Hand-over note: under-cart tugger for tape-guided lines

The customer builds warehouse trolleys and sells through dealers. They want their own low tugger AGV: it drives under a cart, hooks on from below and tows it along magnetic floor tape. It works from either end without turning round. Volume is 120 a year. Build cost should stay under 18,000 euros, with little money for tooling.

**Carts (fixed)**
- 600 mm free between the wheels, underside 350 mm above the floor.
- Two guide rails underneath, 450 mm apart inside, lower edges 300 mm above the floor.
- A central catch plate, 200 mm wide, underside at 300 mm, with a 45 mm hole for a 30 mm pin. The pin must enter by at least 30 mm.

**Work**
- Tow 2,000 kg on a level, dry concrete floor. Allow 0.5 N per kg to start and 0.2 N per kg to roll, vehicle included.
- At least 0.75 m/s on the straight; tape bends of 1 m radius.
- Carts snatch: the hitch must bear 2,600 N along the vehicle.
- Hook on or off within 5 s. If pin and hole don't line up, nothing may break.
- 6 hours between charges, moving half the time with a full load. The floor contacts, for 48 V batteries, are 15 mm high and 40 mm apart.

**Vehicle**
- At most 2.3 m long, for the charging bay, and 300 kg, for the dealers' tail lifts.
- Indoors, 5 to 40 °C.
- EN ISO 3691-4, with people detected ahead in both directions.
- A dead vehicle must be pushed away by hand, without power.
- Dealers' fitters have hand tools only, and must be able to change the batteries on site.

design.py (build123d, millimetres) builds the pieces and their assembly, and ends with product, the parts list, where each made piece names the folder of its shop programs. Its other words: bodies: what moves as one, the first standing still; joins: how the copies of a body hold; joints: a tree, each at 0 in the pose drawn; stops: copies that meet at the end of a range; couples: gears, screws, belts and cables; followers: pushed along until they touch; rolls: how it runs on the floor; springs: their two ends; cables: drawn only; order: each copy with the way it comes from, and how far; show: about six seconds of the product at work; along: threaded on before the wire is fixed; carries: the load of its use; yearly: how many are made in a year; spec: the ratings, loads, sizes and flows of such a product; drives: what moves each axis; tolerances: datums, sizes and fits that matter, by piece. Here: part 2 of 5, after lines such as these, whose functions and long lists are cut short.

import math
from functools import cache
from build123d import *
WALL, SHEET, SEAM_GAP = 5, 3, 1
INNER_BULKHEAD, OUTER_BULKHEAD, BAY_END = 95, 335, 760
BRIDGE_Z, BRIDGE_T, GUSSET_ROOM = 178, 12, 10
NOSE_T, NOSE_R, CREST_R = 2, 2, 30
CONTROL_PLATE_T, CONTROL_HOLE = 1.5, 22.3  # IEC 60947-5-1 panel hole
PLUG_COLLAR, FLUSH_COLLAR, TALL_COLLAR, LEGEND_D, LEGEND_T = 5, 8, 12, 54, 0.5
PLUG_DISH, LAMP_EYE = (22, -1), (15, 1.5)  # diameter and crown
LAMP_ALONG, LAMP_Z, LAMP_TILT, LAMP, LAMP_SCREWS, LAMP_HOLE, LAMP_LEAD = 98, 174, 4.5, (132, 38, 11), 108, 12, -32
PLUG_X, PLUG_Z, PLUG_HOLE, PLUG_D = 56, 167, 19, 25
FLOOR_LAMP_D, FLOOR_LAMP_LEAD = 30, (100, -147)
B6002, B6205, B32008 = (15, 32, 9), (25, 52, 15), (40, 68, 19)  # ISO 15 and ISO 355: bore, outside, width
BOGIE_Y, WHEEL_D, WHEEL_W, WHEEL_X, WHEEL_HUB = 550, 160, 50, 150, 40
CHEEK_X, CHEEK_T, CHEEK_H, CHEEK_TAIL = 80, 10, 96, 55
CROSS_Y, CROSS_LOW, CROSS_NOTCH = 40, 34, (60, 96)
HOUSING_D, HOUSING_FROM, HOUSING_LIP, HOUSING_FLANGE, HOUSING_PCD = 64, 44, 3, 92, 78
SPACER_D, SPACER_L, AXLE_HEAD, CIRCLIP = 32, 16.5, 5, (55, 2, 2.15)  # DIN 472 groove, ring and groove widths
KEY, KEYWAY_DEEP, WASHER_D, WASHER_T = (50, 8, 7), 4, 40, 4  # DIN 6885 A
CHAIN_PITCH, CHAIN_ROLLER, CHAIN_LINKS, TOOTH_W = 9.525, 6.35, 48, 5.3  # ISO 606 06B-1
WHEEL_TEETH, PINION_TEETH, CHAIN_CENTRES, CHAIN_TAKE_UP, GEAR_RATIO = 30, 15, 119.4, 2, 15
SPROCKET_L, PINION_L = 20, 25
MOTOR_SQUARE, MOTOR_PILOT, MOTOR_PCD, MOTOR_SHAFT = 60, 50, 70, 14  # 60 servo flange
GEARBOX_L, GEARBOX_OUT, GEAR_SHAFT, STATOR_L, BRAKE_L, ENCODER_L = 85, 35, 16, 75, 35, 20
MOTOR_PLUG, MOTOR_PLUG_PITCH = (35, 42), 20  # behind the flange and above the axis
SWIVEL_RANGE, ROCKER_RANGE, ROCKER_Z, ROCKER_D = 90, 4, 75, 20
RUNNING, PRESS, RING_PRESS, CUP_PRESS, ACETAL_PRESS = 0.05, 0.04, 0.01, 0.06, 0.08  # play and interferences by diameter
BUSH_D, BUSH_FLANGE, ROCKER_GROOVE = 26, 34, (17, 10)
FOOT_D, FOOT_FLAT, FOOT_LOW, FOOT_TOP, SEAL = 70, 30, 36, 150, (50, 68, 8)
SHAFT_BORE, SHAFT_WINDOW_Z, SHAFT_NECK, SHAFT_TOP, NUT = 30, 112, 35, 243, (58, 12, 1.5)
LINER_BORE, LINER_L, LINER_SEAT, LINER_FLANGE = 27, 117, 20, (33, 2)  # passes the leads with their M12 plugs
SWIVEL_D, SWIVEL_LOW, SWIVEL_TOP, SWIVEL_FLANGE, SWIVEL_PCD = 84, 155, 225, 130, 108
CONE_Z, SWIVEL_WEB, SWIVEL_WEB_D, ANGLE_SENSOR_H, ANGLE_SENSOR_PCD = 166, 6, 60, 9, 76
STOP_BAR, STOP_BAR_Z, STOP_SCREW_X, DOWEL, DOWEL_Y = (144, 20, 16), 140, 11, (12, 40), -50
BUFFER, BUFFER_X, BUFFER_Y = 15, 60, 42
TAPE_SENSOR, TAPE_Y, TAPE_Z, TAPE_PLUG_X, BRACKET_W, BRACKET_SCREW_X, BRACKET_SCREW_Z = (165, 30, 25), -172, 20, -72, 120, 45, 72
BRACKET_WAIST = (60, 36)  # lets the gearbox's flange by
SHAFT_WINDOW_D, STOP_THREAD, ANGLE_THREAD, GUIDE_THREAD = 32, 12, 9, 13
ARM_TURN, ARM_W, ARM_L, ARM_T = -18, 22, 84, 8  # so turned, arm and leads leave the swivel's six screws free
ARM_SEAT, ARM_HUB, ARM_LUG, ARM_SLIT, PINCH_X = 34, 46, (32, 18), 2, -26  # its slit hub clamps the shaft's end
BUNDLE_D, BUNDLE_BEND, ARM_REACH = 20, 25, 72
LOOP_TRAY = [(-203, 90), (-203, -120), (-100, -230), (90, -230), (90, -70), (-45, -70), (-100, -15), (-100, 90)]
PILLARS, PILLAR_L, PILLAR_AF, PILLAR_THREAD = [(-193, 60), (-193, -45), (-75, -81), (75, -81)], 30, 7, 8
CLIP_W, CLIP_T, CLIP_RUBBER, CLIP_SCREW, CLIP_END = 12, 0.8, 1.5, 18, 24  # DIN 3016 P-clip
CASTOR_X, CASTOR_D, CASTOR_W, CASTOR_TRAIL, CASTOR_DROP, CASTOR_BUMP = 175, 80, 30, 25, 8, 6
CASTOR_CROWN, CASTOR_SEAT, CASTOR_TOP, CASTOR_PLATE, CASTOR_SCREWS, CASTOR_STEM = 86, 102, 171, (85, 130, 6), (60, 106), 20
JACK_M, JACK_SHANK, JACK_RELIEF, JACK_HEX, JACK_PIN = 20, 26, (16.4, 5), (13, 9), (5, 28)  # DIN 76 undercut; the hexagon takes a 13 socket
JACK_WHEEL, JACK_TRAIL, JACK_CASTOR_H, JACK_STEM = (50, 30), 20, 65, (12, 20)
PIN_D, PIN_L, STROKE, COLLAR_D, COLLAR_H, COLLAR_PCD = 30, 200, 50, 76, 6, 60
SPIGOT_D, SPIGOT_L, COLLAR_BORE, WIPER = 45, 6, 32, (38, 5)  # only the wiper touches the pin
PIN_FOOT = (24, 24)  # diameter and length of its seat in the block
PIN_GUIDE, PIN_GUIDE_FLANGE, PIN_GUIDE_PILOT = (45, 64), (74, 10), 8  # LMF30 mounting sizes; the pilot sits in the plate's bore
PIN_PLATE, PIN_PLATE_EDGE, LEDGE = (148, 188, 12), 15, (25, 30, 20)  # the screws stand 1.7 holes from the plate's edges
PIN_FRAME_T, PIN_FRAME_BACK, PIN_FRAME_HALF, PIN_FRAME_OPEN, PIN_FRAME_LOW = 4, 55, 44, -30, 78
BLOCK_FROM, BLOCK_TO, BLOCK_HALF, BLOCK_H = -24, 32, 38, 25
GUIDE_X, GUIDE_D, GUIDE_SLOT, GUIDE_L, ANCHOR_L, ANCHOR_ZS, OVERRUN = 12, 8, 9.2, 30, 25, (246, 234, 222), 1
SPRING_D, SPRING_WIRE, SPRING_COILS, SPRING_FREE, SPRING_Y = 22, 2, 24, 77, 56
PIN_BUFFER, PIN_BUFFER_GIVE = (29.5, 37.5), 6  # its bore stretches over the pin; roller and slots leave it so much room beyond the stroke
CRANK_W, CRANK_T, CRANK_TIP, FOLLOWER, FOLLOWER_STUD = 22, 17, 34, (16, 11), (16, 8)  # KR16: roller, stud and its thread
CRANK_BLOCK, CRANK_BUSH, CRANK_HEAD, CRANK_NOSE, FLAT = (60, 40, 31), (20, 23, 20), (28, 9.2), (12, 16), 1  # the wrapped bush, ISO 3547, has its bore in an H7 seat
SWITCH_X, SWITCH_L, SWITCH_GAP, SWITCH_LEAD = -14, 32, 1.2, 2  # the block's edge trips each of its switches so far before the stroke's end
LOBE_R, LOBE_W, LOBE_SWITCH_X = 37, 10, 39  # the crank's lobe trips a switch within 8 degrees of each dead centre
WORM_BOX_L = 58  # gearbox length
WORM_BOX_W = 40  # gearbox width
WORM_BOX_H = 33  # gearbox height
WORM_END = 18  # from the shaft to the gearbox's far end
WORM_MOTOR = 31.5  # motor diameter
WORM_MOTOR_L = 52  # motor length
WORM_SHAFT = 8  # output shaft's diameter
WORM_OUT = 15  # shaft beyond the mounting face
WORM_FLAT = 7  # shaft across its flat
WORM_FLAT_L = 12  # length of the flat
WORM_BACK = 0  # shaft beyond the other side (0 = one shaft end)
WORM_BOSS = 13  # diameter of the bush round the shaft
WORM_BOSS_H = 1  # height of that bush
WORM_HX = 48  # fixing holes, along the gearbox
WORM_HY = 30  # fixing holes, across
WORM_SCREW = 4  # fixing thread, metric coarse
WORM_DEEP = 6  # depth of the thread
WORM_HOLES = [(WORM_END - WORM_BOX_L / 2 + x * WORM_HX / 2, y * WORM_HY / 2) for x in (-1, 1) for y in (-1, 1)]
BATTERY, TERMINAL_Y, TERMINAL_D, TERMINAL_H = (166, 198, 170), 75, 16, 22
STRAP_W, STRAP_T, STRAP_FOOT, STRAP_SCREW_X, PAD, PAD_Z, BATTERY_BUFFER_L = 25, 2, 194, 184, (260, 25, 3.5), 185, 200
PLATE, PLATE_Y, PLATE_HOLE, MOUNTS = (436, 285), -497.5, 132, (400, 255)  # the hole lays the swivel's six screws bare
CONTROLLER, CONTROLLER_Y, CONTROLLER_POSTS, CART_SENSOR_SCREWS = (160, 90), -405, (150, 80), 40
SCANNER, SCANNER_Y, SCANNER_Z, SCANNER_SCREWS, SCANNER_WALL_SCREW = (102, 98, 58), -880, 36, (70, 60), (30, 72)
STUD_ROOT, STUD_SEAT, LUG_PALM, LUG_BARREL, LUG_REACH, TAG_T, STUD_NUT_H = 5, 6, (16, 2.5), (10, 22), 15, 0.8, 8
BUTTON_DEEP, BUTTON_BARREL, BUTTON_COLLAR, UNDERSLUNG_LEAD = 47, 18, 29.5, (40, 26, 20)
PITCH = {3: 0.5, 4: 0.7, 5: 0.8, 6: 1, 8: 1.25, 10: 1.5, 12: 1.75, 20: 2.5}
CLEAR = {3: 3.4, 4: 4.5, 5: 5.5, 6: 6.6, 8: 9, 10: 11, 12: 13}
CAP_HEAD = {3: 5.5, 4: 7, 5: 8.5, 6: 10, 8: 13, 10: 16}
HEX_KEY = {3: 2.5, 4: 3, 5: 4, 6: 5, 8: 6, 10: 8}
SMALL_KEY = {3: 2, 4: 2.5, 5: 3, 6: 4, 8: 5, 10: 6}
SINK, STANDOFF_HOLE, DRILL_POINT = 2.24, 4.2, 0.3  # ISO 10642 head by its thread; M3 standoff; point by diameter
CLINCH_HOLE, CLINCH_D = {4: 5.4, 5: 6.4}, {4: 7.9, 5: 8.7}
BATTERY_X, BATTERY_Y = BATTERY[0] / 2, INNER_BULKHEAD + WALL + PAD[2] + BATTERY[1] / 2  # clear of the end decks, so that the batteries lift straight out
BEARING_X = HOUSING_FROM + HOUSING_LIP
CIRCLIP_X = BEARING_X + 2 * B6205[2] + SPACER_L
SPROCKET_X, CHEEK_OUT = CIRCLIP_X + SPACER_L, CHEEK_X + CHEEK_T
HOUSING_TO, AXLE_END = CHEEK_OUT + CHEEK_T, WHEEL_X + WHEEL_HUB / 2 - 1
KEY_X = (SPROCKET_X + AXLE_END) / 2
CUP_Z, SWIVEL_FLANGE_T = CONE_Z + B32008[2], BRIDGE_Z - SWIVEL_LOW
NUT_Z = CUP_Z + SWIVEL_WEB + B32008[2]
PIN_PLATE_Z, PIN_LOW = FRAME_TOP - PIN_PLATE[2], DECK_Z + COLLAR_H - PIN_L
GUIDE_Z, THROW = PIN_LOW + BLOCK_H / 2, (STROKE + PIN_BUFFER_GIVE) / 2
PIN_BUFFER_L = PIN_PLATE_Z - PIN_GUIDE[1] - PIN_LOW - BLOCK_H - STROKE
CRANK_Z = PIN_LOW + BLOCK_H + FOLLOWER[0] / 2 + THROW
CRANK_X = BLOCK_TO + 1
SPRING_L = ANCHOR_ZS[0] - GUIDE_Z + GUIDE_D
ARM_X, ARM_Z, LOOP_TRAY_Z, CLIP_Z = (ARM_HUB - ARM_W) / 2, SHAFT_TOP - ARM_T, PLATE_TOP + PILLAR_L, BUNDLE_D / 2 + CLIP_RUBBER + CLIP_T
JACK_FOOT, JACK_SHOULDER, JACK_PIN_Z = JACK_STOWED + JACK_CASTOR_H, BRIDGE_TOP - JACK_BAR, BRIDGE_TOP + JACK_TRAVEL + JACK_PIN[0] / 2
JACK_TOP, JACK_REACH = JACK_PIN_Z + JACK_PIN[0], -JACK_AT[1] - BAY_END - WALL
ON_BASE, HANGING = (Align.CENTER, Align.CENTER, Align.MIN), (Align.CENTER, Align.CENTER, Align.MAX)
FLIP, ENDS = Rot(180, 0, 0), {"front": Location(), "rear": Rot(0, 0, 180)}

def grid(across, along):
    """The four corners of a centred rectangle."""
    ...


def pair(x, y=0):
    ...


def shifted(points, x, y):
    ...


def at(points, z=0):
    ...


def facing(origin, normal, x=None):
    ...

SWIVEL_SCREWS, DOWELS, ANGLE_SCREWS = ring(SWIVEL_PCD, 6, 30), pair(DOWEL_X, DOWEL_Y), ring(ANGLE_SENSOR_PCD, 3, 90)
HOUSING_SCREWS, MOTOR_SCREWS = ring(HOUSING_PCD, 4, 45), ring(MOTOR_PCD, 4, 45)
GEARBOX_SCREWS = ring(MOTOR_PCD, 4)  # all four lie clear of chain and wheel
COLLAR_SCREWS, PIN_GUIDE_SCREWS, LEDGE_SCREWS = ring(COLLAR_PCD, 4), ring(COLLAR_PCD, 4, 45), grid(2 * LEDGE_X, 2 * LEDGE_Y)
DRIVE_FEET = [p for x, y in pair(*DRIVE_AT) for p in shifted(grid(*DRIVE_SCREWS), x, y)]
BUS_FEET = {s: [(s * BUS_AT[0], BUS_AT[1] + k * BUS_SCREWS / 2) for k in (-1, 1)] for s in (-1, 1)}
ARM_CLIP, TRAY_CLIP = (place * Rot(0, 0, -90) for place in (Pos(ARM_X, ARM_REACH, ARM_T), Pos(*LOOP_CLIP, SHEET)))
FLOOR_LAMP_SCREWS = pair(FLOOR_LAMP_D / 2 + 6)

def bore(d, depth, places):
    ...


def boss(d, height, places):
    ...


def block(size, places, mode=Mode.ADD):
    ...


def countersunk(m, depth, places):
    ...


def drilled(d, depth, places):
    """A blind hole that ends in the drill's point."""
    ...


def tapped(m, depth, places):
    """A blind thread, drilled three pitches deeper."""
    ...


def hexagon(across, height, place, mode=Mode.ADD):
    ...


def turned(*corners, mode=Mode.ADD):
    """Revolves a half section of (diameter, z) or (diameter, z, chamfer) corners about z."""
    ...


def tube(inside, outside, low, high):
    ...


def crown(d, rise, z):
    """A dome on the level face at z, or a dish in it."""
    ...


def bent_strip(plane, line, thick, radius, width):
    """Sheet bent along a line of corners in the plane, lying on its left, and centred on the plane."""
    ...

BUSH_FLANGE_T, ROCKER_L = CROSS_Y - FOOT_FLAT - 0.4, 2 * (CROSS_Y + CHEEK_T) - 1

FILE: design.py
def make_rocker_bush():
    inside = ROCKER_D + PRESS  # it closes as it is pressed in
    with BuildPart() as bush:
        turned((inside, -BUSH_FLANGE_T, 0.5), (BUSH_FLANGE, -BUSH_FLANGE_T, 0.5), (BUSH_FLANGE, 0), (BUSH_D + PRESS, 0), (BUSH_D + PRESS, CHEEK_T - 0.5, 0.5), (inside, CHEEK_T - 0.5, 0.5))
    return bush.part


def make_rocker_pin():
    d, (root, width) = ROCKER_D - RUNNING, ROCKER_GROOVE
    with BuildPart() as pin:
        turned((0, -ROCKER_L / 2), (d, -ROCKER_L / 2, 1), (d, -width / 2), (root, -width / 2), (root, width / 2), (d, width / 2), (d, ROCKER_L / 2, 1), (0, ROCKER_L / 2))
    return pin.part


SHAFT_BORE_DEEP, THREAD_TOP = SHAFT_TOP - SHAFT_WINDOW_Z, NUT_Z + NUT[1] + 2
SHAFT_RELIEF = (37.6, NUT_Z - 4, NUT_Z - 1)  # undercut below the M40 x 1.5 thread
ROCKER_SET_SCREW = facing((FOOT_D / 2, 0, ROCKER_Z), (1, 0, 0))


def make_swivel_shaft():
    seat, (relief, relief_from, relief_to) = B32008[0], SHAFT_RELIEF
    with BuildPart() as shaft:
        turned((0, FOOT_LOW), (FOOT_D, FOOT_LOW, 1), (FOOT_D, FOOT_TOP, 1), (SEAL[0], FOOT_TOP), (SEAL[0], CONE_Z, 1), (seat, CONE_Z), (seat, relief_from), (relief, relief_from),
               (relief, relief_to), (seat, relief_to), (seat, THREAD_TOP, 1), (SHAFT_NECK - RUNNING, THREAD_TOP), (SHAFT_NECK - RUNNING, ARM_Z), (ARM_SEAT, ARM_Z), (ARM_SEAT, SHAFT_TOP, 0.5), (0, SHAFT_TOP))
        block((FOOT_D, FOOT_D, FOOT_TOP), [Pos(0, s * (FOOT_FLAT + FOOT_D / 2)) for s in (-1, 1)], Mode.SUBTRACT)
        bore(SHAFT_BORE, SHAFT_BORE_DEEP, [Pos(0, 0, SHAFT_TOP)])
        for d, z in ((ROCKER_D, ROCKER_Z), (SHAFT_WINDOW_D, SHAFT_WINDOW_Z)):
            bore(d, FOOT_D, [facing((0, FOOT_FLAT, z), (0, 1, 0))])
        tapped(6, STOP_THREAD, [facing((x, FOOT_FLAT, z), (0, 1, 0)) for x, z in pair(STOP_SCREW_X, STOP_BAR_Z)])
        bore(8, FOOT_D / 2, [ROCKER_SET_SCREW])
    return shaft.part


def make_cable_liner():
    """Keeps the leads off the steel at both ends of the shaft's bore."""
    (flange_d, flange_t), tail, seat = LINER_FLANGE, SHAFT_BORE - 0.2, SHAFT_BORE + ACETAL_PRESS
    with BuildPart() as liner:
        turned((LINER_BORE, -flange_t), (flange_d, -flange_t, 0.5), (flange_d, 0), (seat, 0), (seat, LINER_SEAT), (tail, LINER_SEAT + 1), (tail, LINER_L), (LINER_BORE, LINER_L))
        for end, radius in ((0, 2), (-1, 1)):
            fillet(liner.faces().sort_by(Axis.Z)[end].edges().sort_by(SortBy.RADIUS)[0], radius)
    return liner.part


PINCH = facing((PINCH_X, -ARM_LUG[1] / 2, ARM_T / 2), (0, -1, 0))


def make_cable_arm():
    with BuildPart() as arm:
        with BuildSketch() as outline:
            Circle(ARM_HUB / 2)
            Rectangle(*ARM_LUG, align=(Align.MAX, Align.CENTER))
            with Locations((ARM_X, 0)):
                Rectangle(ARM_W, ARM_L, align=(Align.CENTER, Align.MIN))
            fillet(outline.vertices().group_by(Axis.Y)[-1], 4)
            Circle(ARM_SEAT / 2 + RUNNING, mode=Mode.SUBTRACT)
            Rectangle(ARM_LUG[0], ARM_SLIT, align=(Align.MAX, Align.CENTER), mode=Mode.SUBTRACT)
        extrude(amount=ARM_T)
        bore(CLEAR[4], ARM_LUG[1] / 2, [PINCH])
        bore(4, ARM_LUG[1], [PINCH])
        bore(5, ARM_T, [ARM_CLIP * Pos(CLIP_SCREW, 0)])
    return arm.part


def make_loop_tray():
    """The loop slides on it, clear of the drive below."""
    with BuildPart() as tray:
        with BuildSketch() as outline:
            Polygon(*LOOP_TRAY, align=None)
            fillet(outline.vertices(), 6)
        extrude(amount=SHEET)
        countersunk(4, SHEET, at(PILLARS, SHEET))
        bore(CLINCH_HOLE[5], SHEET, [TRAY_CLIP * Pos(CLIP_SCREW, 0)])
    return tray.part


def make_swivel_housing():
    seat = B32008[1] - CUP_PRESS
    with BuildPart() as housing:
        turned((seat, SWIVEL_LOW, 1), (SWIVEL_FLANGE, SWIVEL_LOW, 1), (SWIVEL_FLANGE, BRIDGE_Z, 1), (SWIVEL_D, BRIDGE_Z),
               (SWIVEL_D, SWIVEL_TOP, 0.5), (seat, SWIVEL_TOP, 0.5), (seat, CUP_Z + SWIVEL_WEB), (SWIVEL_WEB_D, CUP_Z + SWIVEL_WEB), (SWIVEL_WEB_D, CUP_Z), (seat, CUP_Z))
        bore(10, SWIVEL_FLANGE_T, at(SWIVEL_SCREWS, BRIDGE_Z))
        bore(DOWEL[0] - PRESS, SWIVEL_FLANGE_T, at(DOWELS, BRIDGE_Z))
        tapped(3, ANGLE_THREAD, at(ANGLE_SCREWS, SWIVEL_TOP))
    return housing.part


STOP_BAR_HOLES = [facing((x, STOP_BAR[1] / 2, 0), (0, 1, 0)) for x, _ in pair(STOP_SCREW_X)]
STOP_BAR_BUFFERS = pair(BUFFER_X, BUFFER_Y - FOOT_FLAT - STOP_BAR[1] / 2)


def make_stop_bar():
    with BuildPart() as bar:
        Box(*STOP_BAR)
        bore(CLEAR[6], STOP_BAR[1], STOP_BAR_HOLES)
        bore(4, STOP_BAR[2], at(STOP_BAR_BUFFERS, STOP_BAR[2] / 2))
    return bar.part


def make_wheel_housing():
    """The outer rings stand still under their load, and slide into an H7 bore."""
    seat, lip, (groove, _, width) = B6205[1], B6205[1] - 8, CIRCLIP
    with BuildPart() as housing:
        turned((lip, HOUSING_FROM), (HOUSING_D - RUNNING, HOUSING_FROM, 1), (HOUSING_D - RUNNING, CHEEK_OUT), (HOUSING_FLANGE, CHEEK_OUT, 0.5), (HOUSING_FLANGE, HOUSING_TO, 0.5), (seat, HOUSING_TO, 1),
               (seat, CIRCLIP_X + width), (groove, CIRCLIP_X + width), (groove, CIRCLIP_X), (seat, CIRCLIP_X), (seat, BEARING_X), (lip, BEARING_X))
        bore(CLEAR[6], CHEEK_T, at(HOUSING_SCREWS, HOUSING_TO))
    return housing.part


AXLE_THREAD = 20
AXLE_SEAT, AXLE_RELIEF = B6205[0] + RING_PRESS, (24.4, 2)  # the bearings' ground seat; diameter and width of the relief at its shoulder
AXLE_D = B6205[0] - 0.02  # under sprocket and wheel, where the bearings slide past


def make_wheel_axle():
    """The inner rings turn against their load, and are pressed on; sprocket and wheel slide on."""
    relief, width = AXLE_RELIEF
    with BuildPart() as axle:
        turned((0, BEARING_X - AXLE_HEAD), (SPACER_D, BEARING_X - AXLE_HEAD, 0.5), (SPACER_D, BEARING_X), (relief, BEARING_X), (relief, BEARING_X + width),
               (AXLE_SEAT, BEARING_X + width), (AXLE_SEAT, CIRCLIP_X), (AXLE_D, CIRCLIP_X), (AXLE_D, AXLE_END, 1), (0, AXLE_END))
        tapped(10, AXLE_THREAD, [Pos(0, 0, AXLE_END)])
        with BuildSketch(Plane((B6205[0] / 2, 0, KEY_X), (0, 0, 1), (1, 0, 0))):
            SlotOverall(*KEY[:2])
        extrude(amount=-KEYWAY_DEEP, mode=Mode.SUBTRACT)
    return axle.part


def make_axle_spacer():
    with BuildPart() as spacer:
        turned((B6205[0] + 0.2, 0, 0.3), (SPACER_D, 0, 0.3), (SPACER_D, SPACER_L, 0.3), (B6205[0] + 0.2, SPACER_L, 0.3))
    return spacer.part


def make_wheel_washer():
    with BuildPart() as washer:
        Cylinder(WASHER_D / 2, WASHER_T, align=ON_BASE)
        bore(CLEAR[10], WASHER_T, [Pos(0, 0, WASHER_T)])
    return washer.part


def angle_bracket(wall, low, high, reach, width, m, screws):
    """An angle of 3 mm sheet on an upright face at y = wall, with slots for its height."""
    bent_strip(Plane.YZ, [(reach, low), (wall, low), (wall, high)], SHEET, SHEET, width)
    with BuildSketch(Plane.XZ.offset(-wall)) as slots:
        with Locations(*screws):
            SlotCenterToCenter(6, CLEAR[m], rotation=90)
    extrude(slots.sketch, SHEET, mode=Mode.SUBTRACT)


TAPE_TOP = TAPE_Z + TAPE_SENSOR[2]


def make_tape_bracket():
    with BuildPart() as bracket:
        angle_bracket(-CROSS_Y - CHEEK_T, TAPE_TOP, BRACKET_SCREW_Z + 16, TAPE_Y - TAPE_SENSOR[1] / 2, BRACKET_W, 6, pair(BRACKET_SCREW_X, BRACKET_SCREW_Z))
        bore(CLEAR[4], SHEET, at(pair(BRACKET_SCREW_X, TAPE_Y), TAPE_TOP + SHEET))
        with BuildSketch(Plane.XY.offset(TAPE_TOP)):
            with Locations(*pair(BRACKET_WAIST[0] / 2 + BRACKET_W / 4, -CHAIN_CENTRES)):
                RectangleRounded(BRACKET_W / 2, BRACKET_WAIST[1], 6)
        extrude(amount=SHEET, mode=Mode.SUBTRACT)
    return bracket.part


def make_scanner_bracket():
    with BuildPart() as bracket:
        angle_bracket(-BAY_END - WALL - SCANNER_Y, -SHEET, SCANNER_WALL_SCREW[1] - SCANNER_Z + 16, -SCANNER[1] / 2, SCANNER[0], 5, pair(SCANNER_WALL_SCREW[0], SCANNER_WALL_SCREW[1] - SCANNER_Z))
        bore(CLEAR[5], SHEET, at(grid(*SCANNER_SCREWS)))
    return bracket.part


# ---- Jack
JACK_PIN_HOLE = facing((0, JACK_M / 2, JACK_PIN_Z), (0, 1, 0), (1, 0, 0))


def make_jack_screw():
    """Stowed, its shoulder is drawn tight under the arm; the cross pin ends its way down."""
    relief, thread_from = JACK_RELIEF[0], JACK_SHOULDER + JACK_RELIEF[1]
    with BuildPart() as screw:
        turned((0, JACK_FOOT), (JACK_SHANK, JACK_FOOT, 1), (JACK_SHANK, JACK_SHOULDER), (relief, JACK_SHOULDER), (relief, thread_from), (JACK_M, thread_from), (JACK_M, JACK_TOP, 1.5), (0, JACK_TOP))
        hexagon(*JACK_HEX, Plane.XY.offset(JACK_TOP))
        tapped(JACK_STEM[0], JACK_STEM[1] + 3, [Pos(0, 0, JACK_FOOT) * FLIP])
        bore(JACK_PIN[0], JACK_M, [JACK_PIN_HOLE])
    return screw.part


# ---- Tow pin
def make_pin_plate():
    with BuildPart() as plate:
        with BuildSketch():
            RectangleRounded(*PIN_PLATE[:2], 6)
        extrude(amount=PIN_PLATE[2])
        bore(SPIGOT_D, PIN_PLATE[2], [Pos(0, 0, PIN_PLATE[2])])
        bore(6, PIN_PLATE[2], at(COLLAR_SCREWS + PIN_GUIDE_SCREWS, PIN_PLATE[2]))
        countersunk(8, PIN_PLATE[2], at(LEDGE_SCREWS, PIN_PLATE[2]))
    return plate.part


CRANK_AXIS = facing((PIN_FRAME_BACK, 0, CRANK_Z), (-1, 0, 0), (0, 0, -1))
WORM_PLACE = CRANK_AXIS * Pos(0, 0, -CRANK_BLOCK[2])
WORM_SCREWS = [CRANK_AXIS * p for p in at(WORM_HOLES, PIN_FRAME_T)]
ANCHORS = {s: [facing((GUIDE_X, s * PIN_FRAME_HALF, z), (0, s, 0)) for z in ANCHOR_ZS] for s in (-1, 1)}
BLOCK_SWITCHES = [facing((SWITCH_X, PIN_FRAME_HALF, PIN_LOW + z), (0, 1, 0)) for z in (SWITCH_LEAD, BLOCK_H + STROKE - SWITCH_LEAD)]  # down, up
CRANK_SWITCHES = [facing((LOBE_SWITCH_X, s * PIN_FRAME_HALF, CRANK_Z), (0, s, 0)) for s in (-1, 1)]
SWITCHES = BLOCK_SWITCHES + CRANK_SWITCHES


def make_pin_frame():
    line = [(PIN_FRAME_OPEN, -PIN_FRAME_HALF), (PIN_FRAME_BACK, -PIN_FRAME_HALF), (PIN_FRAME_BACK, PIN_FRAME_HALF), (PIN_FRAME_OPEN, PIN_FRAME_HALF)]
    with BuildPart() as frame:
        bent_strip(Plane.XY.offset((PIN_FRAME_LOW + PIN_PLATE_Z) / 2), line, PIN_FRAME_T, PIN_FRAME_T, PIN_PLATE_Z - PIN_FRAME_LOW)
        with BuildSketch(Plane.XZ):
            with Locations((GUIDE_X, GUIDE_Z + THROW - OVERRUN / 2)):
                SlotOverall(2 * THROW + OVERRUN + GUIDE_D, GUIDE_SLOT, rotation=90)
        extrude(amount=PIN_FRAME_HALF, both=True, mode=Mode.SUBTRACT)
        bore(CRANK_BUSH[0] + 2, PIN_FRAME_T, [CRANK_AXIS * Pos(0, 0, PIN_FRAME_T)])
        countersunk(4, PIN_FRAME_T, WORM_SCREWS)
        bore(6, PIN_FRAME_T, ANCHORS[-1] + ANCHORS[1])
        bore(8, PIN_FRAME_T, SWITCHES)
    return frame.part


def make_pin_collar():
    recess, floor = WIPER[0], COLLAR_H - WIPER[1]
    with BuildPart() as collar:
        turned((COLLAR_BORE, -SPIGOT_L), (SPIGOT_D - RUNNING, -SPIGOT_L, 0.5), (SPIGOT_D - RUNNING, 0), (COLLAR_D, 0), (COLLAR_D, COLLAR_H, 1), (recess, COLLAR_H, 0.3),
               (recess, floor), (COLLAR_BORE, floor, 0.5))
        countersunk(6, COLLAR_H, at(COLLAR_SCREWS, COLLAR_H))
    return collar.part


PIN_END = BLOCK_H - PIN_FOOT[1]


def make_tow_pin():
    """Its shoulder stands on the block, and a screw from below holds it there."""
    foot, shank = PIN_FOOT[0] - RUNNING, PIN_D - RUNNING
    with BuildPart() as pin:
        turned((0, PIN_END), (foot, PIN_END, 1), (foot, BLOCK_H), (shank, BLOCK_H, 0.5), (shank, PIN_L, 2), (0, PIN_L))
        tapped(10, AXLE_THREAD, [Pos(0, 0, PIN_END) * FLIP])
    return pin.part


BLOCK_GUIDES = [facing((GUIDE_X, s * BLOCK_HALF, BLOCK_H / 2), (0, s, 0)) for s in (-1, 1)]


def make_pin_block():
    with BuildPart() as piece:
        with BuildSketch():
            with Locations(((BLOCK_FROM + BLOCK_TO) / 2, 0)):
                RectangleRounded(BLOCK_TO - BLOCK_FROM, 2 * BLOCK_HALF, 4)
        extrude(amount=BLOCK_H)
        bore(PIN_FOOT[0], BLOCK_H, [Pos(0, 0, BLOCK_H)])
        tapped(6, GUIDE_THREAD, BLOCK_GUIDES)
    return piece.part


def make_pin_buffer():
    """Polyurethane tube, 90 Shore A. It rides on the block and meets the guide, so that a blocked pin which comes free doesn't strike the crank."""
    with BuildPart() as buffer:
        tube(*PIN_BUFFER, 0, PIN_BUFFER_L)
    return buffer.part


CRANK_SET_SCREW = facing((-CRANK_W / 2, 0, CRANK_T / 2), (-1, 0, 0))


def make_crank():
    """The lobe for its two switches stands square to the throw."""
    half, tip, lobe = CRANK_W / 2, CRANK_TIP, LOBE_W / 2
    corners = {(-half, -half): 7, (tip, -half): 7, (tip, half): 7, (lobe, half): 7, (lobe, LOBE_R): 2, (-lobe, LOBE_R): 2, (-lobe, CRANK_W): 7, (-half, half): 7}  # each with its radius
    with BuildPart() as crank:
        with BuildSketch() as outline:
            Polygon(*corners, align=None)
            for corner, radius in corners.items():
                fillet(outline.vertices().sort_by_distance(corner)[0], radius)
        extrude(amount=CRANK_T)
        bore(CRANK_NOSE[0], CRANK_T, [Pos(0, 0, CRANK_T)])
        bore(6, CRANK_T, [Pos(THROW, 0, CRANK_T)])
        bore(5, CRANK_W / 2, [CRANK_SET_SCREW])
    return crank.part


HEAD_TO, CRANK_SEAT, SOCKET_DEEP = -CRANK_BUSH[2] - 0.3, PIN_FRAME_BACK - CRANK_X - CRANK_T, 17
HEAD_SET_SCREW = facing((CRANK_HEAD[0] / 2, 0, HEAD_TO - CRANK_HEAD[1] / 2), (1, 0, 0))
KEY_HOLE, HEAD_ROOM = facing((WORM_END + 1, 0, CRANK_HEAD[1] / 2 - HEAD_TO), (1, 0, 0)), CRANK_HEAD[0] + 2


def make_crank_block():
    """Carries the crank's side load, so that the motor gives torque only."""
    length, _, height = CRANK_BLOCK
    with BuildPart() as housing:
        block(CRANK_BLOCK, [Pos(WORM_END + 1 - length / 2, 0)])
        bore(CRANK_BUSH[1], height, [Pos(0, 0, height)])
        bore(HEAD_ROOM, height - CRANK_BUSH[2], [Pos(0, 0, height)])
        bore(CLEAR[4], height, at(WORM_HOLES, height))
        bore(6, WORM_END, [KEY_HOLE])
    return housing.part


def make_crank_shaft():
    (head, head_l), journal, nose = CRANK_HEAD, CRANK_BUSH[0] - RUNNING, CRANK_NOSE[0] - RUNNING
    tail, tip = HEAD_TO - head_l, CRANK_SEAT + CRANK_NOSE[1]
    with BuildPart() as shaft:
        turned((0, tail), (head, tail, 0.5), (head, HEAD_TO, 0.5), (journal, HEAD_TO), (journal, CRANK_SEAT, 0.5), (nose, CRANK_SEAT), (nose, tip, 0.5), (0, tip))
        drilled(WORM_SHAFT, SOCKET_DEEP, [Pos(0, 0, tail) * FLIP])
        block((2 * FLAT, head, CRANK_NOSE[1]), [Pos(-CRANK_NOSE[0] / 2, 0, CRANK_SEAT + 2)], Mode.SUBTRACT)
        bore(5, head / 2, [HEAD_SET_SCREW])
    return shaft.part


def make_pin_spring():
    # 0.85 N/mm: 24 N with the pin up and 67 N with it down, which bends the hooks with 940 MPa, 47% of the wire's strength.
    with BuildPart() as spring:
        tube(SPRING_D - 2 * SPRING_WIRE, SPRING_D, 0, SPRING_L)
    return spring.part


# ---- Mounts for the electrics
STRAP_TOP = BATTERY[2] + PAD[2]


def make_battery_strap():
    wall, top = BATTERY_X + BATTERY[0] / 2 + 0.3, STRAP_TOP
    with BuildPart() as strap:
        bent_strip(Plane.XZ, [(-STRAP_FOOT, 0), (-wall, 0), (-wall, top), (wall, top), (wall, 0), (STRAP_FOOT, 0)], STRAP_T, STRAP_T, STRAP_W)
        bore(CLEAR[5], STRAP_T, at(pair(STRAP_SCREW_X), STRAP_T))
    return strap.part


def make_electrical_plate():
    with BuildPart() as plate:
        with BuildSketch():
            RectangleRounded(*PLATE, 8)
        extrude(amount=SHEET)
        bore(PLATE_HOLE, SHEET, [Pos(0, -BOGIE_Y - PLATE_Y, SHEET)])
        bore(CLEAR[4], SHEET, at(grid(*MOUNTS), SHEET))
        bore(CLINCH_HOLE[4], SHEET, at(shifted(DRIVE_FEET + BUS_FEET[-1] + BUS_FEET[1] + shifted(PILLARS, 0, -BOGIE_Y), 0, -PLATE_Y), SHEET))
        bore(STANDOFF_HOLE, SHEET, at(shifted(grid(*CONTROLLER_POSTS), 0, CONTROLLER_Y - PLATE_Y), SHEET))
    return plate.part


# ---- Bought: fasteners and bearings
@cache
def make_cap_screw(m, length):
    with BuildPart() as screw:
        turned((0, -length), (m, -length, m / 10), (m, 0), (CAP_HEAD[m], 0), (CAP_HEAD[m], m, m / 12), (0, m))
        hexagon(HEX_KEY[m], -0.55 * m, Plane.XY.offset(m), Mode.SUBTRACT)
    return screw.part


@cache
def make_button_screw(m, length):
    head, high = {3: 5.7, 4: 7.6, 5: 9.5, 6: 10.5, 8: 14, 10: 17.5}[m], 0.55 * m
    with BuildPart() as screw:
        turned((0, -length), (m, -length, m / 10), (m, 0), (head, 0), (head, high), (0, high))
        fillet(screw.edges().filter_by(GeomType.CIRCLE).sort_by(Axis.Z)[-1], 0.8 * high)
        hexagon(SMALL_KEY[m], -0.6 * high, Plane.XY.offset(high), Mode.SUBTRACT)
    return screw.part


@cache
def make_countersunk_screw(m, length):
    with BuildPart() as screw:
        turned((0, -length), (m, -length, m / 10), (m, -(SINK - 1) * m / 2), (SINK * m, 0), (0, 0))
        hexagon(SMALL_KEY[m], -0.4 * m, Plane.XY, Mode.SUBTRACT)
    return screw.part


@cache
def make_gearbox_bolt():
    with BuildPart() as bolt:
        turned((0, -20), (5, -20, 0.5), (5, 0), (11, 0), (11, 1.1), (9, 1.6), (9, 5, 0.4), (0, 5))
        hexagon(HEX_KEY[5], -3, Plane.XY.offset(5), Mode.SUBTRACT)
    return bolt.part


@cache
def make_stud_nut():
    with BuildPart() as nut:
        turned((0, 0), (17.9, 0), (17.9, 1.2), (13, 2.5), (0, 2.5))
        hexagon(13, STUD_NUT_H, Plane.XY)
        bore(8, STUD_NUT_H, [Pos(0, 0, STUD_NUT_H)])
    return nut.part


@cache
def make_lock_nut(m, across, hexagon_h, height):
    with BuildPart() as nut:
        hexagon(across, hexagon_h, Plane.XY)
        turned((0, 0), (0.94 * across, 0), (0.94 * across, height, 0.07 * across), (0, height))
        bore(m, height, [Pos(0, 0, height)])
    return nut.part


@cache
def make_set_screw(m, length):
    with BuildPart() as screw:
        turned((0, -length), (m, -length, m / 10), (m, 0), (0, 0))
        hexagon(m / 2, -0.5 * m, Plane.XY, Mode.SUBTRACT)
    return screw.part

@cache
def make_shoulder_screw(length):
    with BuildPart() as screw:
        turned((0, -11), (6, -11, 0.6), (6, 0), (GUIDE_D, 0), (GUIDE_D, length), (13, length), (13, length + 5.5, 0.5), (0, length + 5.5))
        hexagon(4, -3.3, Plane.XY.offset(length + 5.5), Mode.SUBTRACT)
    return screw.part


@cache
def make_ring(inside, outside, height):
    """Bearing rings, bushes, seals and standoffs."""
    with BuildPart() as piece:
        tube(inside, outside, 0, height)
    return piece.part


def make_inner_ring(bearing):
    return make_ring(bearing[0], bearing[0] + 0.32 * (bearing[1] - bearing[0]), bearing[2])


def make_outer_ring(bearing):
    return make_ring(bearing[0] + 0.32 * (bearing[1] - bearing[0]) + 0.5, bearing[1], bearing[2])


@cache
def make_taper_cup():
    with BuildPart() as cup:
        turned((56.5, 0), (B32008[1], 0, 0.6), (B32008[1], 14.5), (63.6, 14.5))
    return cup.part


@cache
def make_taper_cone():
    with BuildPart() as cone:
        turned((B32008[0], 0), (49, 0), (49, 2), (57.4, 2), (63.5, 14.5), (62, 16.5), (54, 16.5), (54, B32008[2]), (B32008[0], B32008[2], 0.6))
    return cone.part


@cache
def make_shaft_nut():
    with BuildPart() as nut:
        turned((B32008[0], 0), (NUT[0], 0, 3), (NUT[0], NUT[1], 0.5), (B32008[0], NUT[1]))
        with PolarLocations(NUT[0] / 2, 4):
            Box(5, 6, NUT[1], align=ON_BASE, mode=Mode.SUBTRACT)
    return nut.part


@cache
def make_panel_nut(m, across, height):
    with BuildPart() as nut:
        hexagon(across, height, Plane.XY)
        bore(m, height, [Pos(0, 0, height)])
    return nut.part


@cache
def make_clinch_nut(m):
    with BuildPart() as nut:
        turned((m, -0.9), (CLINCH_HOLE[m], -0.9), (CLINCH_HOLE[m], 0), (CLINCH_D[m], 0), (CLINCH_D[m], 2), (m, 2))
    return nut.part


CLINCH_STUD_L = 12


@cache
def make_clinch_stud():
    with BuildPart() as stud:
        turned((0, 0), (4, 0), (4, CLINCH_STUD_L, 0.4), (0, CLINCH_STUD_L))
    return stud.part


PILLAR_NECK = 1.5 * PITCH[4]


@cache
def make_pillar():
    with BuildPart() as pillar:
        boss(1.18 * PILLAR_AF, PILLAR_L, [Pos()])
        chamfer(pillar.edges().filter_by(GeomType.CIRCLE), 0.08 * PILLAR_AF)
        hexagon(PILLAR_AF, PILLAR_L, Plane.XY.rotated((0, 0, 30)), Mode.INTERSECT)
        bore(4, PILLAR_THREAD, [Pos(0, 0, PILLAR_L)])
        boss(4 - 1.3 * PITCH[4], PILLAR_NECK, [FLIP])
        boss(4, PILLAR_THREAD - PILLAR_NECK, [Pos(0, 0, -PILLAR_THREAD)])
        chamfer(pillar.edges().group_by(Axis.Z)[0], 0.6 * PITCH[4])
    return pillar.part


@cache
def make_clip_band():
    with BuildPart() as band:
        with BuildSketch(Plane.XZ):
            Rectangle(CLIP_END, 2 * CLIP_T, align=Align.MIN)
            with Locations((0, CLIP_Z)):
                Circle(CLIP_Z)
                Circle(CLIP_Z - CLIP_T, mode=Mode.SUBTRACT)
        extrude(amount=CLIP_W / 2, both=True)
        bore(CLEAR[5], 2 * CLIP_T, [Pos(CLIP_SCREW, 0, 2 * CLIP_T)])
    return band.part


@cache
def make_clip_rubber():
    with BuildPart() as rubber:
        with BuildSketch(Plane.XZ):
            with Locations((0, CLIP_Z)):
                Circle(CLIP_Z - CLIP_T)
                Circle(BUNDLE_D / 2, mode=Mode.SUBTRACT)
        extrude(amount=CLIP_W / 2 + 1, both=True)
    return rubber.part


@cache
def make_spring_pin(d, length):
    with BuildPart() as pin:
        Cylinder(d / 2, length, align=HANGING)
        chamfer(pin.edges().filter_by(GeomType.CIRCLE), d / 5, d / 10)
        bore(0.6 * d, length, [Pos()])
        block((0.6, d, length), [Pos(0, -d / 2, -length)], Mode.SUBTRACT)
    return pin.part


@cache
def make_circlip():
    with BuildPart() as clip:
        tube(CIRCLIP[0] - 9.4, CIRCLIP[0], 0, CIRCLIP[1])
        block((7.6, CIRCLIP[0] / 2, CIRCLIP[1]), [Pos(0, -CIRCLIP[0] / 2)], Mode.SUBTRACT)
    return clip.part


@cache
def make_key():
    with BuildPart() as key:
        with BuildSketch():
            SlotOverall(*KEY[:2])
        extrude(amount=KEY[2])
    return key.part


@cache
def make_dowel(d, length):
    with BuildPart() as dowel:
        turned((0, 0), (d, 0, 0.8), (d, length, 0.8), (0, length))
    return dowel.part


@cache
def make_rubber_buffer(top_stud):
    with BuildPart() as buffer:
        turned((0, -10), (4, -10, 0.4), (4, 0), (BUFFER, 0), (BUFFER, BUFFER), (0, BUFFER))
        if top_stud:
            boss(4, 10, [Pos(0, 0, BUFFER)])
    return buffer.part


@cache
def make_grommet(hole):
    inside, outside = 0.8 * hole, 1.2 * hole
    with BuildPart() as grommet:
        turned((inside, -2, 0.8), (outside, -2, 0.8), (outside, 0), (hole, 0), (hole, WALL), (outside, WALL), (outside, WALL + 2, 0.8), (inside, WALL + 2, 0.8))
    return grommet.part


@cache
def make_tray_bush():
    barb = -0.05
    with BuildPart() as bush:
        turned((LAMP_HOLE - 3, -4), (LAMP_HOLE - 1, -4), (LAMP_HOLE + 0.7, barb), (LAMP_HOLE - 0.1, barb), (LAMP_HOLE - 0.1, SHEET), (LAMP_HOLE + 3, SHEET),
               (LAMP_HOLE + 3, SHEET + 1.5, 0.5), (LAMP_HOLE - 3, SHEET + 1.5, 0.5))
        block((2 * LAMP_HOLE, 2, 4 + SHEET), [Pos(0, 0, -4) * Rot(0, 0, turn) for turn in (0, 60, 120)], Mode.SUBTRACT)
    return bush.part


# ---- Bought: the drive train
def pitch_radius(teeth):
    return CHAIN_PITCH / 2 / math.sin(math.pi / teeth)


def chain_pins():
    """The chain's pins, clockwise from the top of the wheel's sprocket; the pinion stands on +x."""
    big, small = pitch_radius(WHEEL_TEETH), pitch_radius(PINION_TEETH)
    lean = math.asin((big - small) / CHAIN_CENTRES)
    run, wrap = CHAIN_CENTRES * math.cos(lean) / CHAIN_PITCH, PINION_TEETH * (0.5 - lean / math.pi)
    pins = []
    for s in range(CHAIN_LINKS):
        if s < run:
            pins.append(Vector(big * math.sin(lean), big * math.cos(lean)) + Vector(math.cos(lean), -math.sin(lean)) * s * CHAIN_PITCH)
        elif s < run + wrap:
            pins.append(Vector(CHAIN_CENTRES, 0) + Vector(0, small).rotate(Axis.Z, -math.degrees(lean) - (s - run) * 360 / PINION_TEETH))
        elif s < 2 * run + wrap:
            pins.append(Vector(CHAIN_CENTRES + small * math.sin(lean), -small * math.cos(lean)) - Vector(math.cos(lean), math.sin(lean)) * (s - run - wrap) * CHAIN_PITCH)
        else:
            pins.append(Vector(0, -big).rotate(Axis.Z, math.degrees(lean) - (s - 2 * run - wrap) * 360 / WHEEL_TEETH))
    return pins


@cache
def make_chain():
    pins = chain_pins()
    links = [Location((p + q) / 2, math.degrees(math.atan2(q.Y - p.Y, q.X - p.X))) for p, q in zip(pins, pins[1:] + pins[:1])]
    with BuildPart() as chain:
        for layer, low, high in ((links[::2], 2.9, 4.3), (links[1::2], 4.4, 5.4)):
            with BuildSketch(Plane.XY.offset(low), Plane.XY.offset(-high)):
                with Locations(*layer):
                    SlotCenterToCenter(CHAIN_PITCH, 8.2)
            extrude(amount=high - low)
        with BuildSketch():
            with Locations(*pins):
                Circle(CHAIN_ROLLER / 2)
        extrude(amount=4.8, both=True)
    return chain.part


def sprocket(teeth, phase, shaft, key, key_top, hub, length):
    """Teeth from z = 0, the hub above them, the keyway toward +x and a tooth gap at the angle phase."""
    radius, seat = pitch_radius(teeth), 0.51 * CHAIN_ROLLER
    with BuildSketch() as wheel:
        Circle(radius + 2)
        with PolarLocations(radius, teeth, phase):
            Polygon((-1.4, -2.9), (3, -4.9), (3, 4.9), (-1.4, 2.9), align=None, mode=Mode.SUBTRACT)
            Circle(seat, mode=Mode.SUBTRACT)
    extrude(wheel.sketch, TOOTH_W)
    boss(hub, length, [Pos()])
    bore(shaft, length, [Pos(0, 0, length)])
    block((key_top, key, length), [Pos(key_top / 2, 0)], Mode.SUBTRACT)


@cache
def make_wheel_sprocket():
    pin = chain_pins()[-2]
    with BuildPart() as wheel:
        sprocket(WHEEL_TEETH, math.degrees(math.atan2(pin.Y, pin.X)), B6205[0], KEY[1], 15.8, 60, SPROCKET_L)
    return wheel.part


PINION_SET_SCREW = facing((17, 0, 15), (1, 0, 0))


@cache
def make_pinion():
    pin = max(chain_pins(), key=lambda p: p.X) - Vector(CHAIN_CENTRES, 0)
    with BuildPart() as wheel:
        sprocket(PINION_TEETH, -math.degrees(math.atan2(pin.Y, pin.X)), GEAR_SHAFT, 5, 10.3, 34, PINION_L)
        bore(5, 10, [PINION_SET_SCREW])
    return wheel.part


TYRE_SEAT = 132


@cache
def make_wheel_centre():
    hub, rim = WHEEL_HUB / 2, WHEEL_W / 2
    with BuildPart() as centre:
        turned((B6205[0], -hub, 0.8), (50, -hub), (54, -5), (TYRE_SEAT - 14, -5), (TYRE_SEAT - 10, -rim), (TYRE_SEAT, -rim),
               (TYRE_SEAT, rim), (TYRE_SEAT - 10, rim), (TYRE_SEAT - 14, 5), (54, 5), (50, hub), (B6205[0], hub, 0.8))
        block((15.8, KEY[1], WHEEL_HUB), [Pos(7.9, 0, -hub)], Mode.SUBTRACT)
    return centre.part


@cache
def make_tyre():
    with BuildPart() as tyre:
        tube(TYRE_SEAT, WHEEL_D, -WHEEL_W / 2, WHEEL_W / 2)
        fillet(tyre.edges().filter_by(GeomType.CIRCLE).group_by(SortBy.RADIUS)[-1], 4)
    return tyre.part


PINION_SEAT, GEAR_MIDDLE, MOTOR_FLANGE_T = SPROCKET_X + TOOTH_W - PINION_L - CHEEK_X, -40, 8


def square_flange(low, high, turn=0):
    with BuildSketch(Plane.XY.offset(low)) as outline:
        RectangleRounded(MOTOR_SQUARE, MOTOR_SQUARE, 4, rotation=turn)
    extrude(outline.sketch, high - low)


def motor_case(low, high):
    with BuildSketch(Plane.XY.offset(low)) as outline:
        RegularPolygon(MOTOR_SQUARE / 2, 8, major_radius=False, rotation=22.5)
    extrude(outline.sketch, high - low)


@cache
def make_gearbox_case():
    with BuildPart() as case:
        square_flange(-10, 0, 45)
        square_flange(-GEARBOX_L, 20 - GEARBOX_L)
        turned((0, -GEARBOX_L), (MOTOR_SQUARE - 2, -GEARBOX_L), (MOTOR_SQUARE - 2, 0), (MOTOR_PILOT, 0), (MOTOR_PILOT, 3, 0.5), (0, 3))
        turned((0, -GEARBOX_L), (MOTOR_PILOT, -GEARBOX_L), (MOTOR_PILOT, 4 - GEARBOX_L), (30.1, 4 - GEARBOX_L), (30.1, GEAR_MIDDLE + 10.1), (20.1, GEAR_MIDDLE + 10.1), (20.1, 3), (0, 3), mode=Mode.SUBTRACT)
        bore(5, 10, at(GEARBOX_SCREWS))
        bore(5, 12, at(MOTOR_SCREWS, 12 - GEARBOX_L))
    return case.part


@cache
def make_gearbox_output():
    with BuildPart() as shaft:
        turned((0, GEAR_MIDDLE), (30, GEAR_MIDDLE), (30, GEAR_MIDDLE + 10), (20, GEAR_MIDDLE + 10), (20, PINION_SEAT), (GEAR_SHAFT, PINION_SEAT), (GEAR_SHAFT, GEARBOX_OUT, 0.5), (0, GEARBOX_OUT))
        block((10, 5, 20), [Pos(5, 0, GEARBOX_OUT - 22)])
    return shaft.part


@cache
def make_gearbox_input():
    with BuildPart() as hub:
        tube(MOTOR_SHAFT, 30, 5 - GEARBOX_L, GEAR_MIDDLE - 0.5)
        block((9.3, 5, GEARBOX_L), [Pos(4.65, 0, -GEARBOX_L)], Mode.SUBTRACT)
    return hub.part


@cache
def make_motor_stator():
    with BuildPart() as stator:
        motor_case(-STATOR_L, 0)
        square_flange(-MOTOR_FLANGE_T, 0)
        turned((0, 0), (MOTOR_PILOT, 0), (MOTOR_PILOT, 3, 0.5), (0, 3))
        block((2 * MOTOR_PLUG_PITCH, 22, 28), [Pos(0, 1 - MOTOR_PLUG[1], -MOTOR_PLUG[0] - 28)])  # its two M12 sockets
        bore(MOTOR_SHAFT + 0.1, STATOR_L + 3, [Pos(0, 0, 3)])
        bore(31, STATOR_L - 24, [Pos(0, 0, -12)])
        bore(CLEAR[5], MOTOR_FLANGE_T, at(MOTOR_SCREWS))
    return stator.part


@cache
def make_motor_rotor():
    tail = -STATOR_L - BRAKE_L - ENCODER_L / 2
    with BuildPart() as rotor:
        turned((0, tail), (MOTOR_SHAFT, tail), (MOTOR_SHAFT, 12.1 - STATOR_L), (30, 12.1 - STATOR_L), (30, -12.1), (MOTOR_SHAFT, -12.1), (MOTOR_SHAFT, 30, 0.5), (0, 30))
        block((9, 5, 20), [Pos(4.5, 0, 8)])
    return rotor.part


@cache
def make_motor_brake():
    with BuildPart() as brake:
        motor_case(-STATOR_L - BRAKE_L, -STATOR_L)
        bore(MOTOR_SHAFT + 0.1, BRAKE_L, [Pos(0, 0, -STATOR_L)])
    return brake.part


@cache
def make_motor_encoder():
    with BuildPart() as encoder:
        motor_case(-STATOR_L - BRAKE_L - ENCODER_L, -STATOR_L - BRAKE_L)
        chamfer(encoder.faces().sort_by(Axis.Z)[0].edges(), 2)
        bore(MOTOR_SHAFT + 0.1, ENCODER_L / 2 + 1, [Pos(0, 0, -STATOR_L - BRAKE_L)])
    return encoder.part


ANGLE_GLAND, ANGLE_GLAND_Z, ANGLE_GLAND_TURN = (7, 11), 6, 60  # it ends within the housing, which goes through the bridge
ANGLE_OUTLET = Rot(0, 0, ANGLE_GLAND_TURN) * facing((SWIVEL_D / 2 - 1, 0, ANGLE_GLAND_Z), (-1, 0, 0))


@cache
def make_angle_sensor_case():
    with BuildPart() as case:
        turned((48.4, -1), (B32008[1] - 0.2, -1), (B32008[1] - 0.2, 0), (SWIVEL_D, 0), (SWIVEL_D, 4), (66, 4), (66, ANGLE_SENSOR_H, 1), (48.4, ANGLE_SENSOR_H))
        boss(*ANGLE_GLAND, [ANGLE_OUTLET])
        bore(CLEAR[3], 4, at(ANGLE_SCREWS, 4))
    return case.part


# ---- Bought: the sprung castor, trailing toward +y
CASTOR_RACE, CASTOR_GUIDE = 94, 30


@cache
def make_castor_plate():
    with BuildPart() as plate:
        with BuildSketch(Plane.XY.offset(CASTOR_TOP)):
            RectangleRounded(*CASTOR_PLATE[:2], 8)
        extrude(amount=-CASTOR_PLATE[2])
        boss(CASTOR_GUIDE, CASTOR_TOP - CASTOR_SEAT - CASTOR_BUMP, [Pos(0, 0, CASTOR_SEAT + CASTOR_BUMP)])
        bore(CASTOR_STEM + 0.1, CASTOR_TOP, [Pos(0, 0, CASTOR_TOP)])
        bore(CLEAR[8], CASTOR_PLATE[2], at(grid(*CASTOR_SCREWS), CASTOR_TOP))
    return plate.part


@cache
def make_castor_plunger():
    head = CASTOR_TOP + CASTOR_DROP
    with BuildPart() as plunger:
        turned((0, CASTOR_CROWN - 3), (20, CASTOR_CROWN - 3), (20, CASTOR_CROWN - 0.1), (12, CASTOR_CROWN - 0.1), (12, CASTOR_RACE), (56, CASTOR_RACE), (56, CASTOR_SEAT, 1),
               (CASTOR_STEM, CASTOR_SEAT), (CASTOR_STEM, head), (CASTOR_GUIDE, head), (CASTOR_GUIDE, head + 6, 1), (0, head + 6))
    return plunger.part


@cache
def make_castor_fork():
    leg = CASTOR_W / 2 + 0.3
    with BuildPart() as fork:
        tube(12.1, 56, CASTOR_CROWN, CASTOR_RACE - 0.05)
        with BuildSketch(Plane.YZ.offset(leg), Plane.YZ.offset(-leg - 4)):
            Polygon((-19, CASTOR_CROWN), (CASTOR_TRAIL - 12, CASTOR_D / 2 - 10), (CASTOR_TRAIL + 12, CASTOR_D / 2 - 10), (CASTOR_TRAIL + 12, CASTOR_D / 2 + 10), (19, CASTOR_CROWN), align=None)
        extrude(amount=4)
        boss(12, 2 * leg + 12, [facing((-leg - 6, CASTOR_TRAIL, CASTOR_D / 2), (1, 0, 0))])
    return fork.part


@cache
def make_castor_wheel(d, width):
    with BuildPart() as wheel:
        tube(12.1, d, -width / 2, width / 2)
        fillet(wheel.edges().filter_by(GeomType.CIRCLE).group_by(SortBy.RADIUS)[-1], 4)
    return wheel.part


# ---- Bought: the jack's castor, trailing toward +y
JACK_CROWN, JACK_RACE, JACK_RACE_D = 55, 61, 46


@cache
def make_jack_castor_stem():
    (m, length), top = JACK_STEM, JACK_CASTOR_H
    with BuildPart() as stem:
        turned((0, JACK_CROWN - 3), (20, JACK_CROWN - 3), (20, JACK_CROWN - 0.1), (12, JACK_CROWN - 0.1), (12, JACK_RACE), (JACK_RACE_D, JACK_RACE), (JACK_RACE_D, top, 1), (m, top), (m, top + length, 1), (0, top + length))
    return stem.part


@cache
def make_jack_castor_fork():
    leg, axle = JACK_WHEEL[1] / 2 + 0.3, JACK_WHEEL[0] / 2
    with BuildPart() as fork:
        tube(12.1, JACK_RACE_D, JACK_CROWN, JACK_RACE - 0.05)
        with BuildSketch(Plane.YZ.offset(leg), Plane.YZ.offset(-leg - 3)):
            Polygon((-13, JACK_CROWN), (JACK_TRAIL - 10, axle - 10), (JACK_TRAIL + 10, axle - 10), (JACK_TRAIL + 10, axle + 10), (13, JACK_CROWN), align=None)
        extrude(amount=3)
        boss(12, 2 * leg + 10, [facing((-leg - 5, JACK_TRAIL, axle), (1, 0, 0))])
    return fork.part


# ---- Bought: the pin unit
def make_pin_guide():
    with BuildPart() as bush:
        turned((PIN_D, -PIN_GUIDE[1], 0.5), (PIN_GUIDE[0], -PIN_GUIDE[1], 0.5), (PIN_GUIDE[0], -PIN_GUIDE_FLANGE[1]), (PIN_GUIDE_FLANGE[0], -PIN_GUIDE_FLANGE[1]), (PIN_GUIDE_FLANGE[0], 0),
               (SPIGOT_D, 0), (SPIGOT_D, PIN_GUIDE_PILOT, 0.5), (PIN_D, PIN_GUIDE_PILOT, 0.5))
        bore(CLEAR[6], PIN_GUIDE_FLANGE[1], at(PIN_GUIDE_SCREWS))
        bore(11, 6, at(PIN_GUIDE_SCREWS, 6 - PIN_GUIDE_FLANGE[1]))
    return bush.part


def make_worm_gearbox():
    mid = WORM_END - WORM_BOX_L / 2
    with BuildPart() as gearbox:
        with Locations((mid, 0, -WORM_BOX_H / 2)):
            Box(WORM_BOX_L, WORM_BOX_W, WORM_BOX_H)
        fillet(gearbox.edges().filter_by(Axis.Z), 3)
        with BuildSketch(Plane.XY.offset(-2)):
            with Locations((mid, 0)):
                RectangleRounded(WORM_BOX_L, WORM_BOX_W, 3)
                RectangleRounded(WORM_BOX_L - 0.8, WORM_BOX_W - 0.8, 2.6, mode=Mode.SUBTRACT)
        extrude(amount=-0.4, mode=Mode.SUBTRACT)  # the joint under the cover plate
        with Locations((0, 0, WORM_BOSS_H / 2)):
            Cylinder(WORM_BOSS / 2, WORM_BOSS_H)
        with Locations((0, 0, -WORM_BOX_H / 2)):
            Cylinder(WORM_SHAFT / 2 + 0.05, 2 * WORM_BOX_H, mode=Mode.SUBTRACT)
        with Locations(*[(mid + x * WORM_HX / 2, y * WORM_HY / 2, -WORM_DEEP / 2) for x in (-1, 1) for y in (-1, 1)]):
            Cylinder(WORM_SCREW / 2, WORM_DEEP, mode=Mode.SUBTRACT)
    return gearbox.part


def make_worm_motor():
    back = WORM_END - WORM_BOX_L - WORM_MOTOR_L
    with BuildPart() as motor:
        with Locations(Location((back + WORM_MOTOR_L / 2, 0, -WORM_BOX_H / 2), (0, 90, 0))):
            Cylinder(WORM_MOTOR / 2, WORM_MOTOR_L)
        fillet(motor.faces().sort_by(Axis.X)[0].edges(), 1.5)
        with Locations(Location((back - 1.2, 0, -WORM_BOX_H / 2), (0, 90, 0))):
            Cylinder(WORM_MOTOR * 0.2, 2.4)  # the rear bearing
    return motor.part


def make_worm_tags():
    back = WORM_END - WORM_BOX_L - WORM_MOTOR_L
    with BuildPart() as tags:
        with Locations((back - 4, WORM_MOTOR * 0.33, -WORM_BOX_H / 2), (back - 4, -WORM_MOTOR * 0.33, -WORM_BOX_H / 2)):
            Box(8, 0.5, 2.8)
            Cylinder(0.6, 3, rotation=(90, 0, 0), mode=Mode.SUBTRACT)
    return tags.part


def make_worm_shaft():
    with BuildPart() as shaft:
        with Locations((0, 0, (WORM_OUT - WORM_BOX_H - WORM_BACK) / 2)):
            Cylinder(WORM_SHAFT / 2, WORM_OUT + WORM_BOX_H + WORM_BACK)
        chamfer(shaft.edges().filter_by(GeomType.CIRCLE), 0.4)
        with Locations((WORM_FLAT, 0, WORM_OUT - WORM_FLAT_L / 2)):
            Box(WORM_SHAFT, WORM_SHAFT, WORM_FLAT_L, mode=Mode.SUBTRACT)
        if WORM_BACK:
            with Locations((WORM_FLAT, 0, WORM_FLAT_L / 2 - WORM_BOX_H - WORM_BACK)):
                Box(WORM_SHAFT, WORM_SHAFT, WORM_FLAT_L, mode=Mode.SUBTRACT)
    return shaft.part


def make_follower_stud():
    with BuildPart() as stud:
        turned((0, -FOLLOWER_STUD[0]), (6, -FOLLOWER_STUD[0], 0.6), (6, 0), (11, 0), (11, 0.6), (8, 0.6), (8, FOLLOWER[1] + 0.8), (11, FOLLOWER[1] + 0.8), (11, FOLLOWER[1] + 1.6), (0, FOLLOWER[1] + 1.6))
        hexagon(3, -3, Plane.XY.offset(FOLLOWER[1] + 1.6), Mode.SUBTRACT)
    return stud.part


def make_follower_roller():
    with BuildPart() as roller:
        turned((8.06, 0.7), (FOLLOWER[0], 0.7, 0.4), (FOLLOWER[0], FOLLOWER[1] + 0.7, 0.4), (8.06, FOLLOWER[1] + 0.7))
    return roller.part


@cache
def make_proximity_switch():
    with BuildPart() as switch:
        turned((0, 0), (8, 0, 0.4), (8, SWITCH_L, 1), (0, SWITCH_L))
    return switch.part


# ---- Bought: controls and fittings
PANEL_T = NOSE_T + CONTROL_PLATE_T


@cache
def make_operator(collar_h, dish=None):
    with BuildPart() as operator:
        turned((0, -BUTTON_BARREL), (22, -BUTTON_BARREL, 1), (22, 0), (BUTTON_COLLAR, 0), (BUTTON_COLLAR, collar_h, 1.5), (0, collar_h))
        if dish:
            crown(*dish, collar_h)
    return operator.part


@cache
def make_button_cap(neck, neck_h, d, height, rise, low):
    """A flush cap or a mushroom, with a rounded rim, on a collar of the height low."""
    with BuildPart() as cap:
        turned((0, low), (neck, low), (neck, low + neck_h), (d, low + neck_h + (d - neck) / 3 + 0.5), (d, low + height), (0, low + height))
        fillet(cap.faces().sort_by(Axis.Z)[-1].edges(), d / 10)
        crown(0.75 * d, rise, low + height)
    return cap.part


@cache
def make_selector_knob():
    with BuildPart() as knob:
        turned((0, TALL_COLLAR), (27, TALL_COLLAR), (27, TALL_COLLAR + 6, 1.5), (0, TALL_COLLAR + 6))
        with BuildSketch(Plane.XY.offset(TALL_COLLAR + 6)):
            SlotOverall(33, 9, rotation=45)
        extrude(amount=13, taper=5)
    return knob.part


@cache
def make_contact_block():
    with BuildPart() as holder:
        block((29, 29, BUTTON_DEEP - PANEL_T), [Pos(0, 0, -BUTTON_DEEP)])
        chamfer(holder.edges().filter_by(Axis.Z), 3)
        bore(22, BUTTON_BARREL, [Pos(0, 0, -PANEL_T)])
    return holder.part


@cache
def make_hole_plug():
    barb = -NOSE_T - 0.05
    with BuildPart() as plug:
        turned((PLUG_HOLE - 3, -8), (PLUG_HOLE - 1, -8), (PLUG_HOLE + 0.8, barb), (PLUG_HOLE - 0.1, barb), (PLUG_HOLE - 0.1, 0), (PLUG_D, 0), (PLUG_D, 2, 1), (0, 2), (0, 0), (PLUG_HOLE - 3, 0))
        block((PLUG_D, 3, 8), [Pos(0, 0, -8) * Rot(0, 0, turn) for turn in (0, 60, 120)], Mode.SUBTRACT)
    return plug.part


LAMP_SEAT = 4


@cache
def make_marker_lamp():
    length, width, height = LAMP
    with BuildPart() as lamp:
        for z, back in ((0, 0), (0.4 * height, 0.8), (0.8 * height, 4.5), (height, 11)):
            with BuildSketch(Plane.XY.offset(z)):
                Ellipse(length / 2 - 1.3 * back, width / 2 - back)
        loft()
        crown(*LAMP_EYE, height)
        boss(LAMP_HOLE - 2, 4, [Pos(LAMP_LEAD, 0, -4)])
        bore(CLEAR[4], height + 1, at(pair(LAMP_SCREWS / 2), height + 1))
        bore(8.2, height + 1 - LAMP_SEAT, at(pair(LAMP_SCREWS / 2), height + 1))
    return lamp.part


FLOOR_LAMP_H, FLOOR_LAMP_FOOT = 40, 5


@cache
def make_floor_lamp():
    with BuildPart() as lamp:
        turned((0, -FLOOR_LAMP_H), (FLOOR_LAMP_D, -FLOOR_LAMP_H, 5), (FLOOR_LAMP_D, 0), (0, 0))
        with BuildSketch():
            SlotCenterToCenter(2 * FLOOR_LAMP_SCREWS[1][0], 12)
        extrude(amount=-FLOOR_LAMP_FOOT)
        bore(CLEAR[3], FLOOR_LAMP_FOOT, at(FLOOR_LAMP_SCREWS))
    return lamp.part
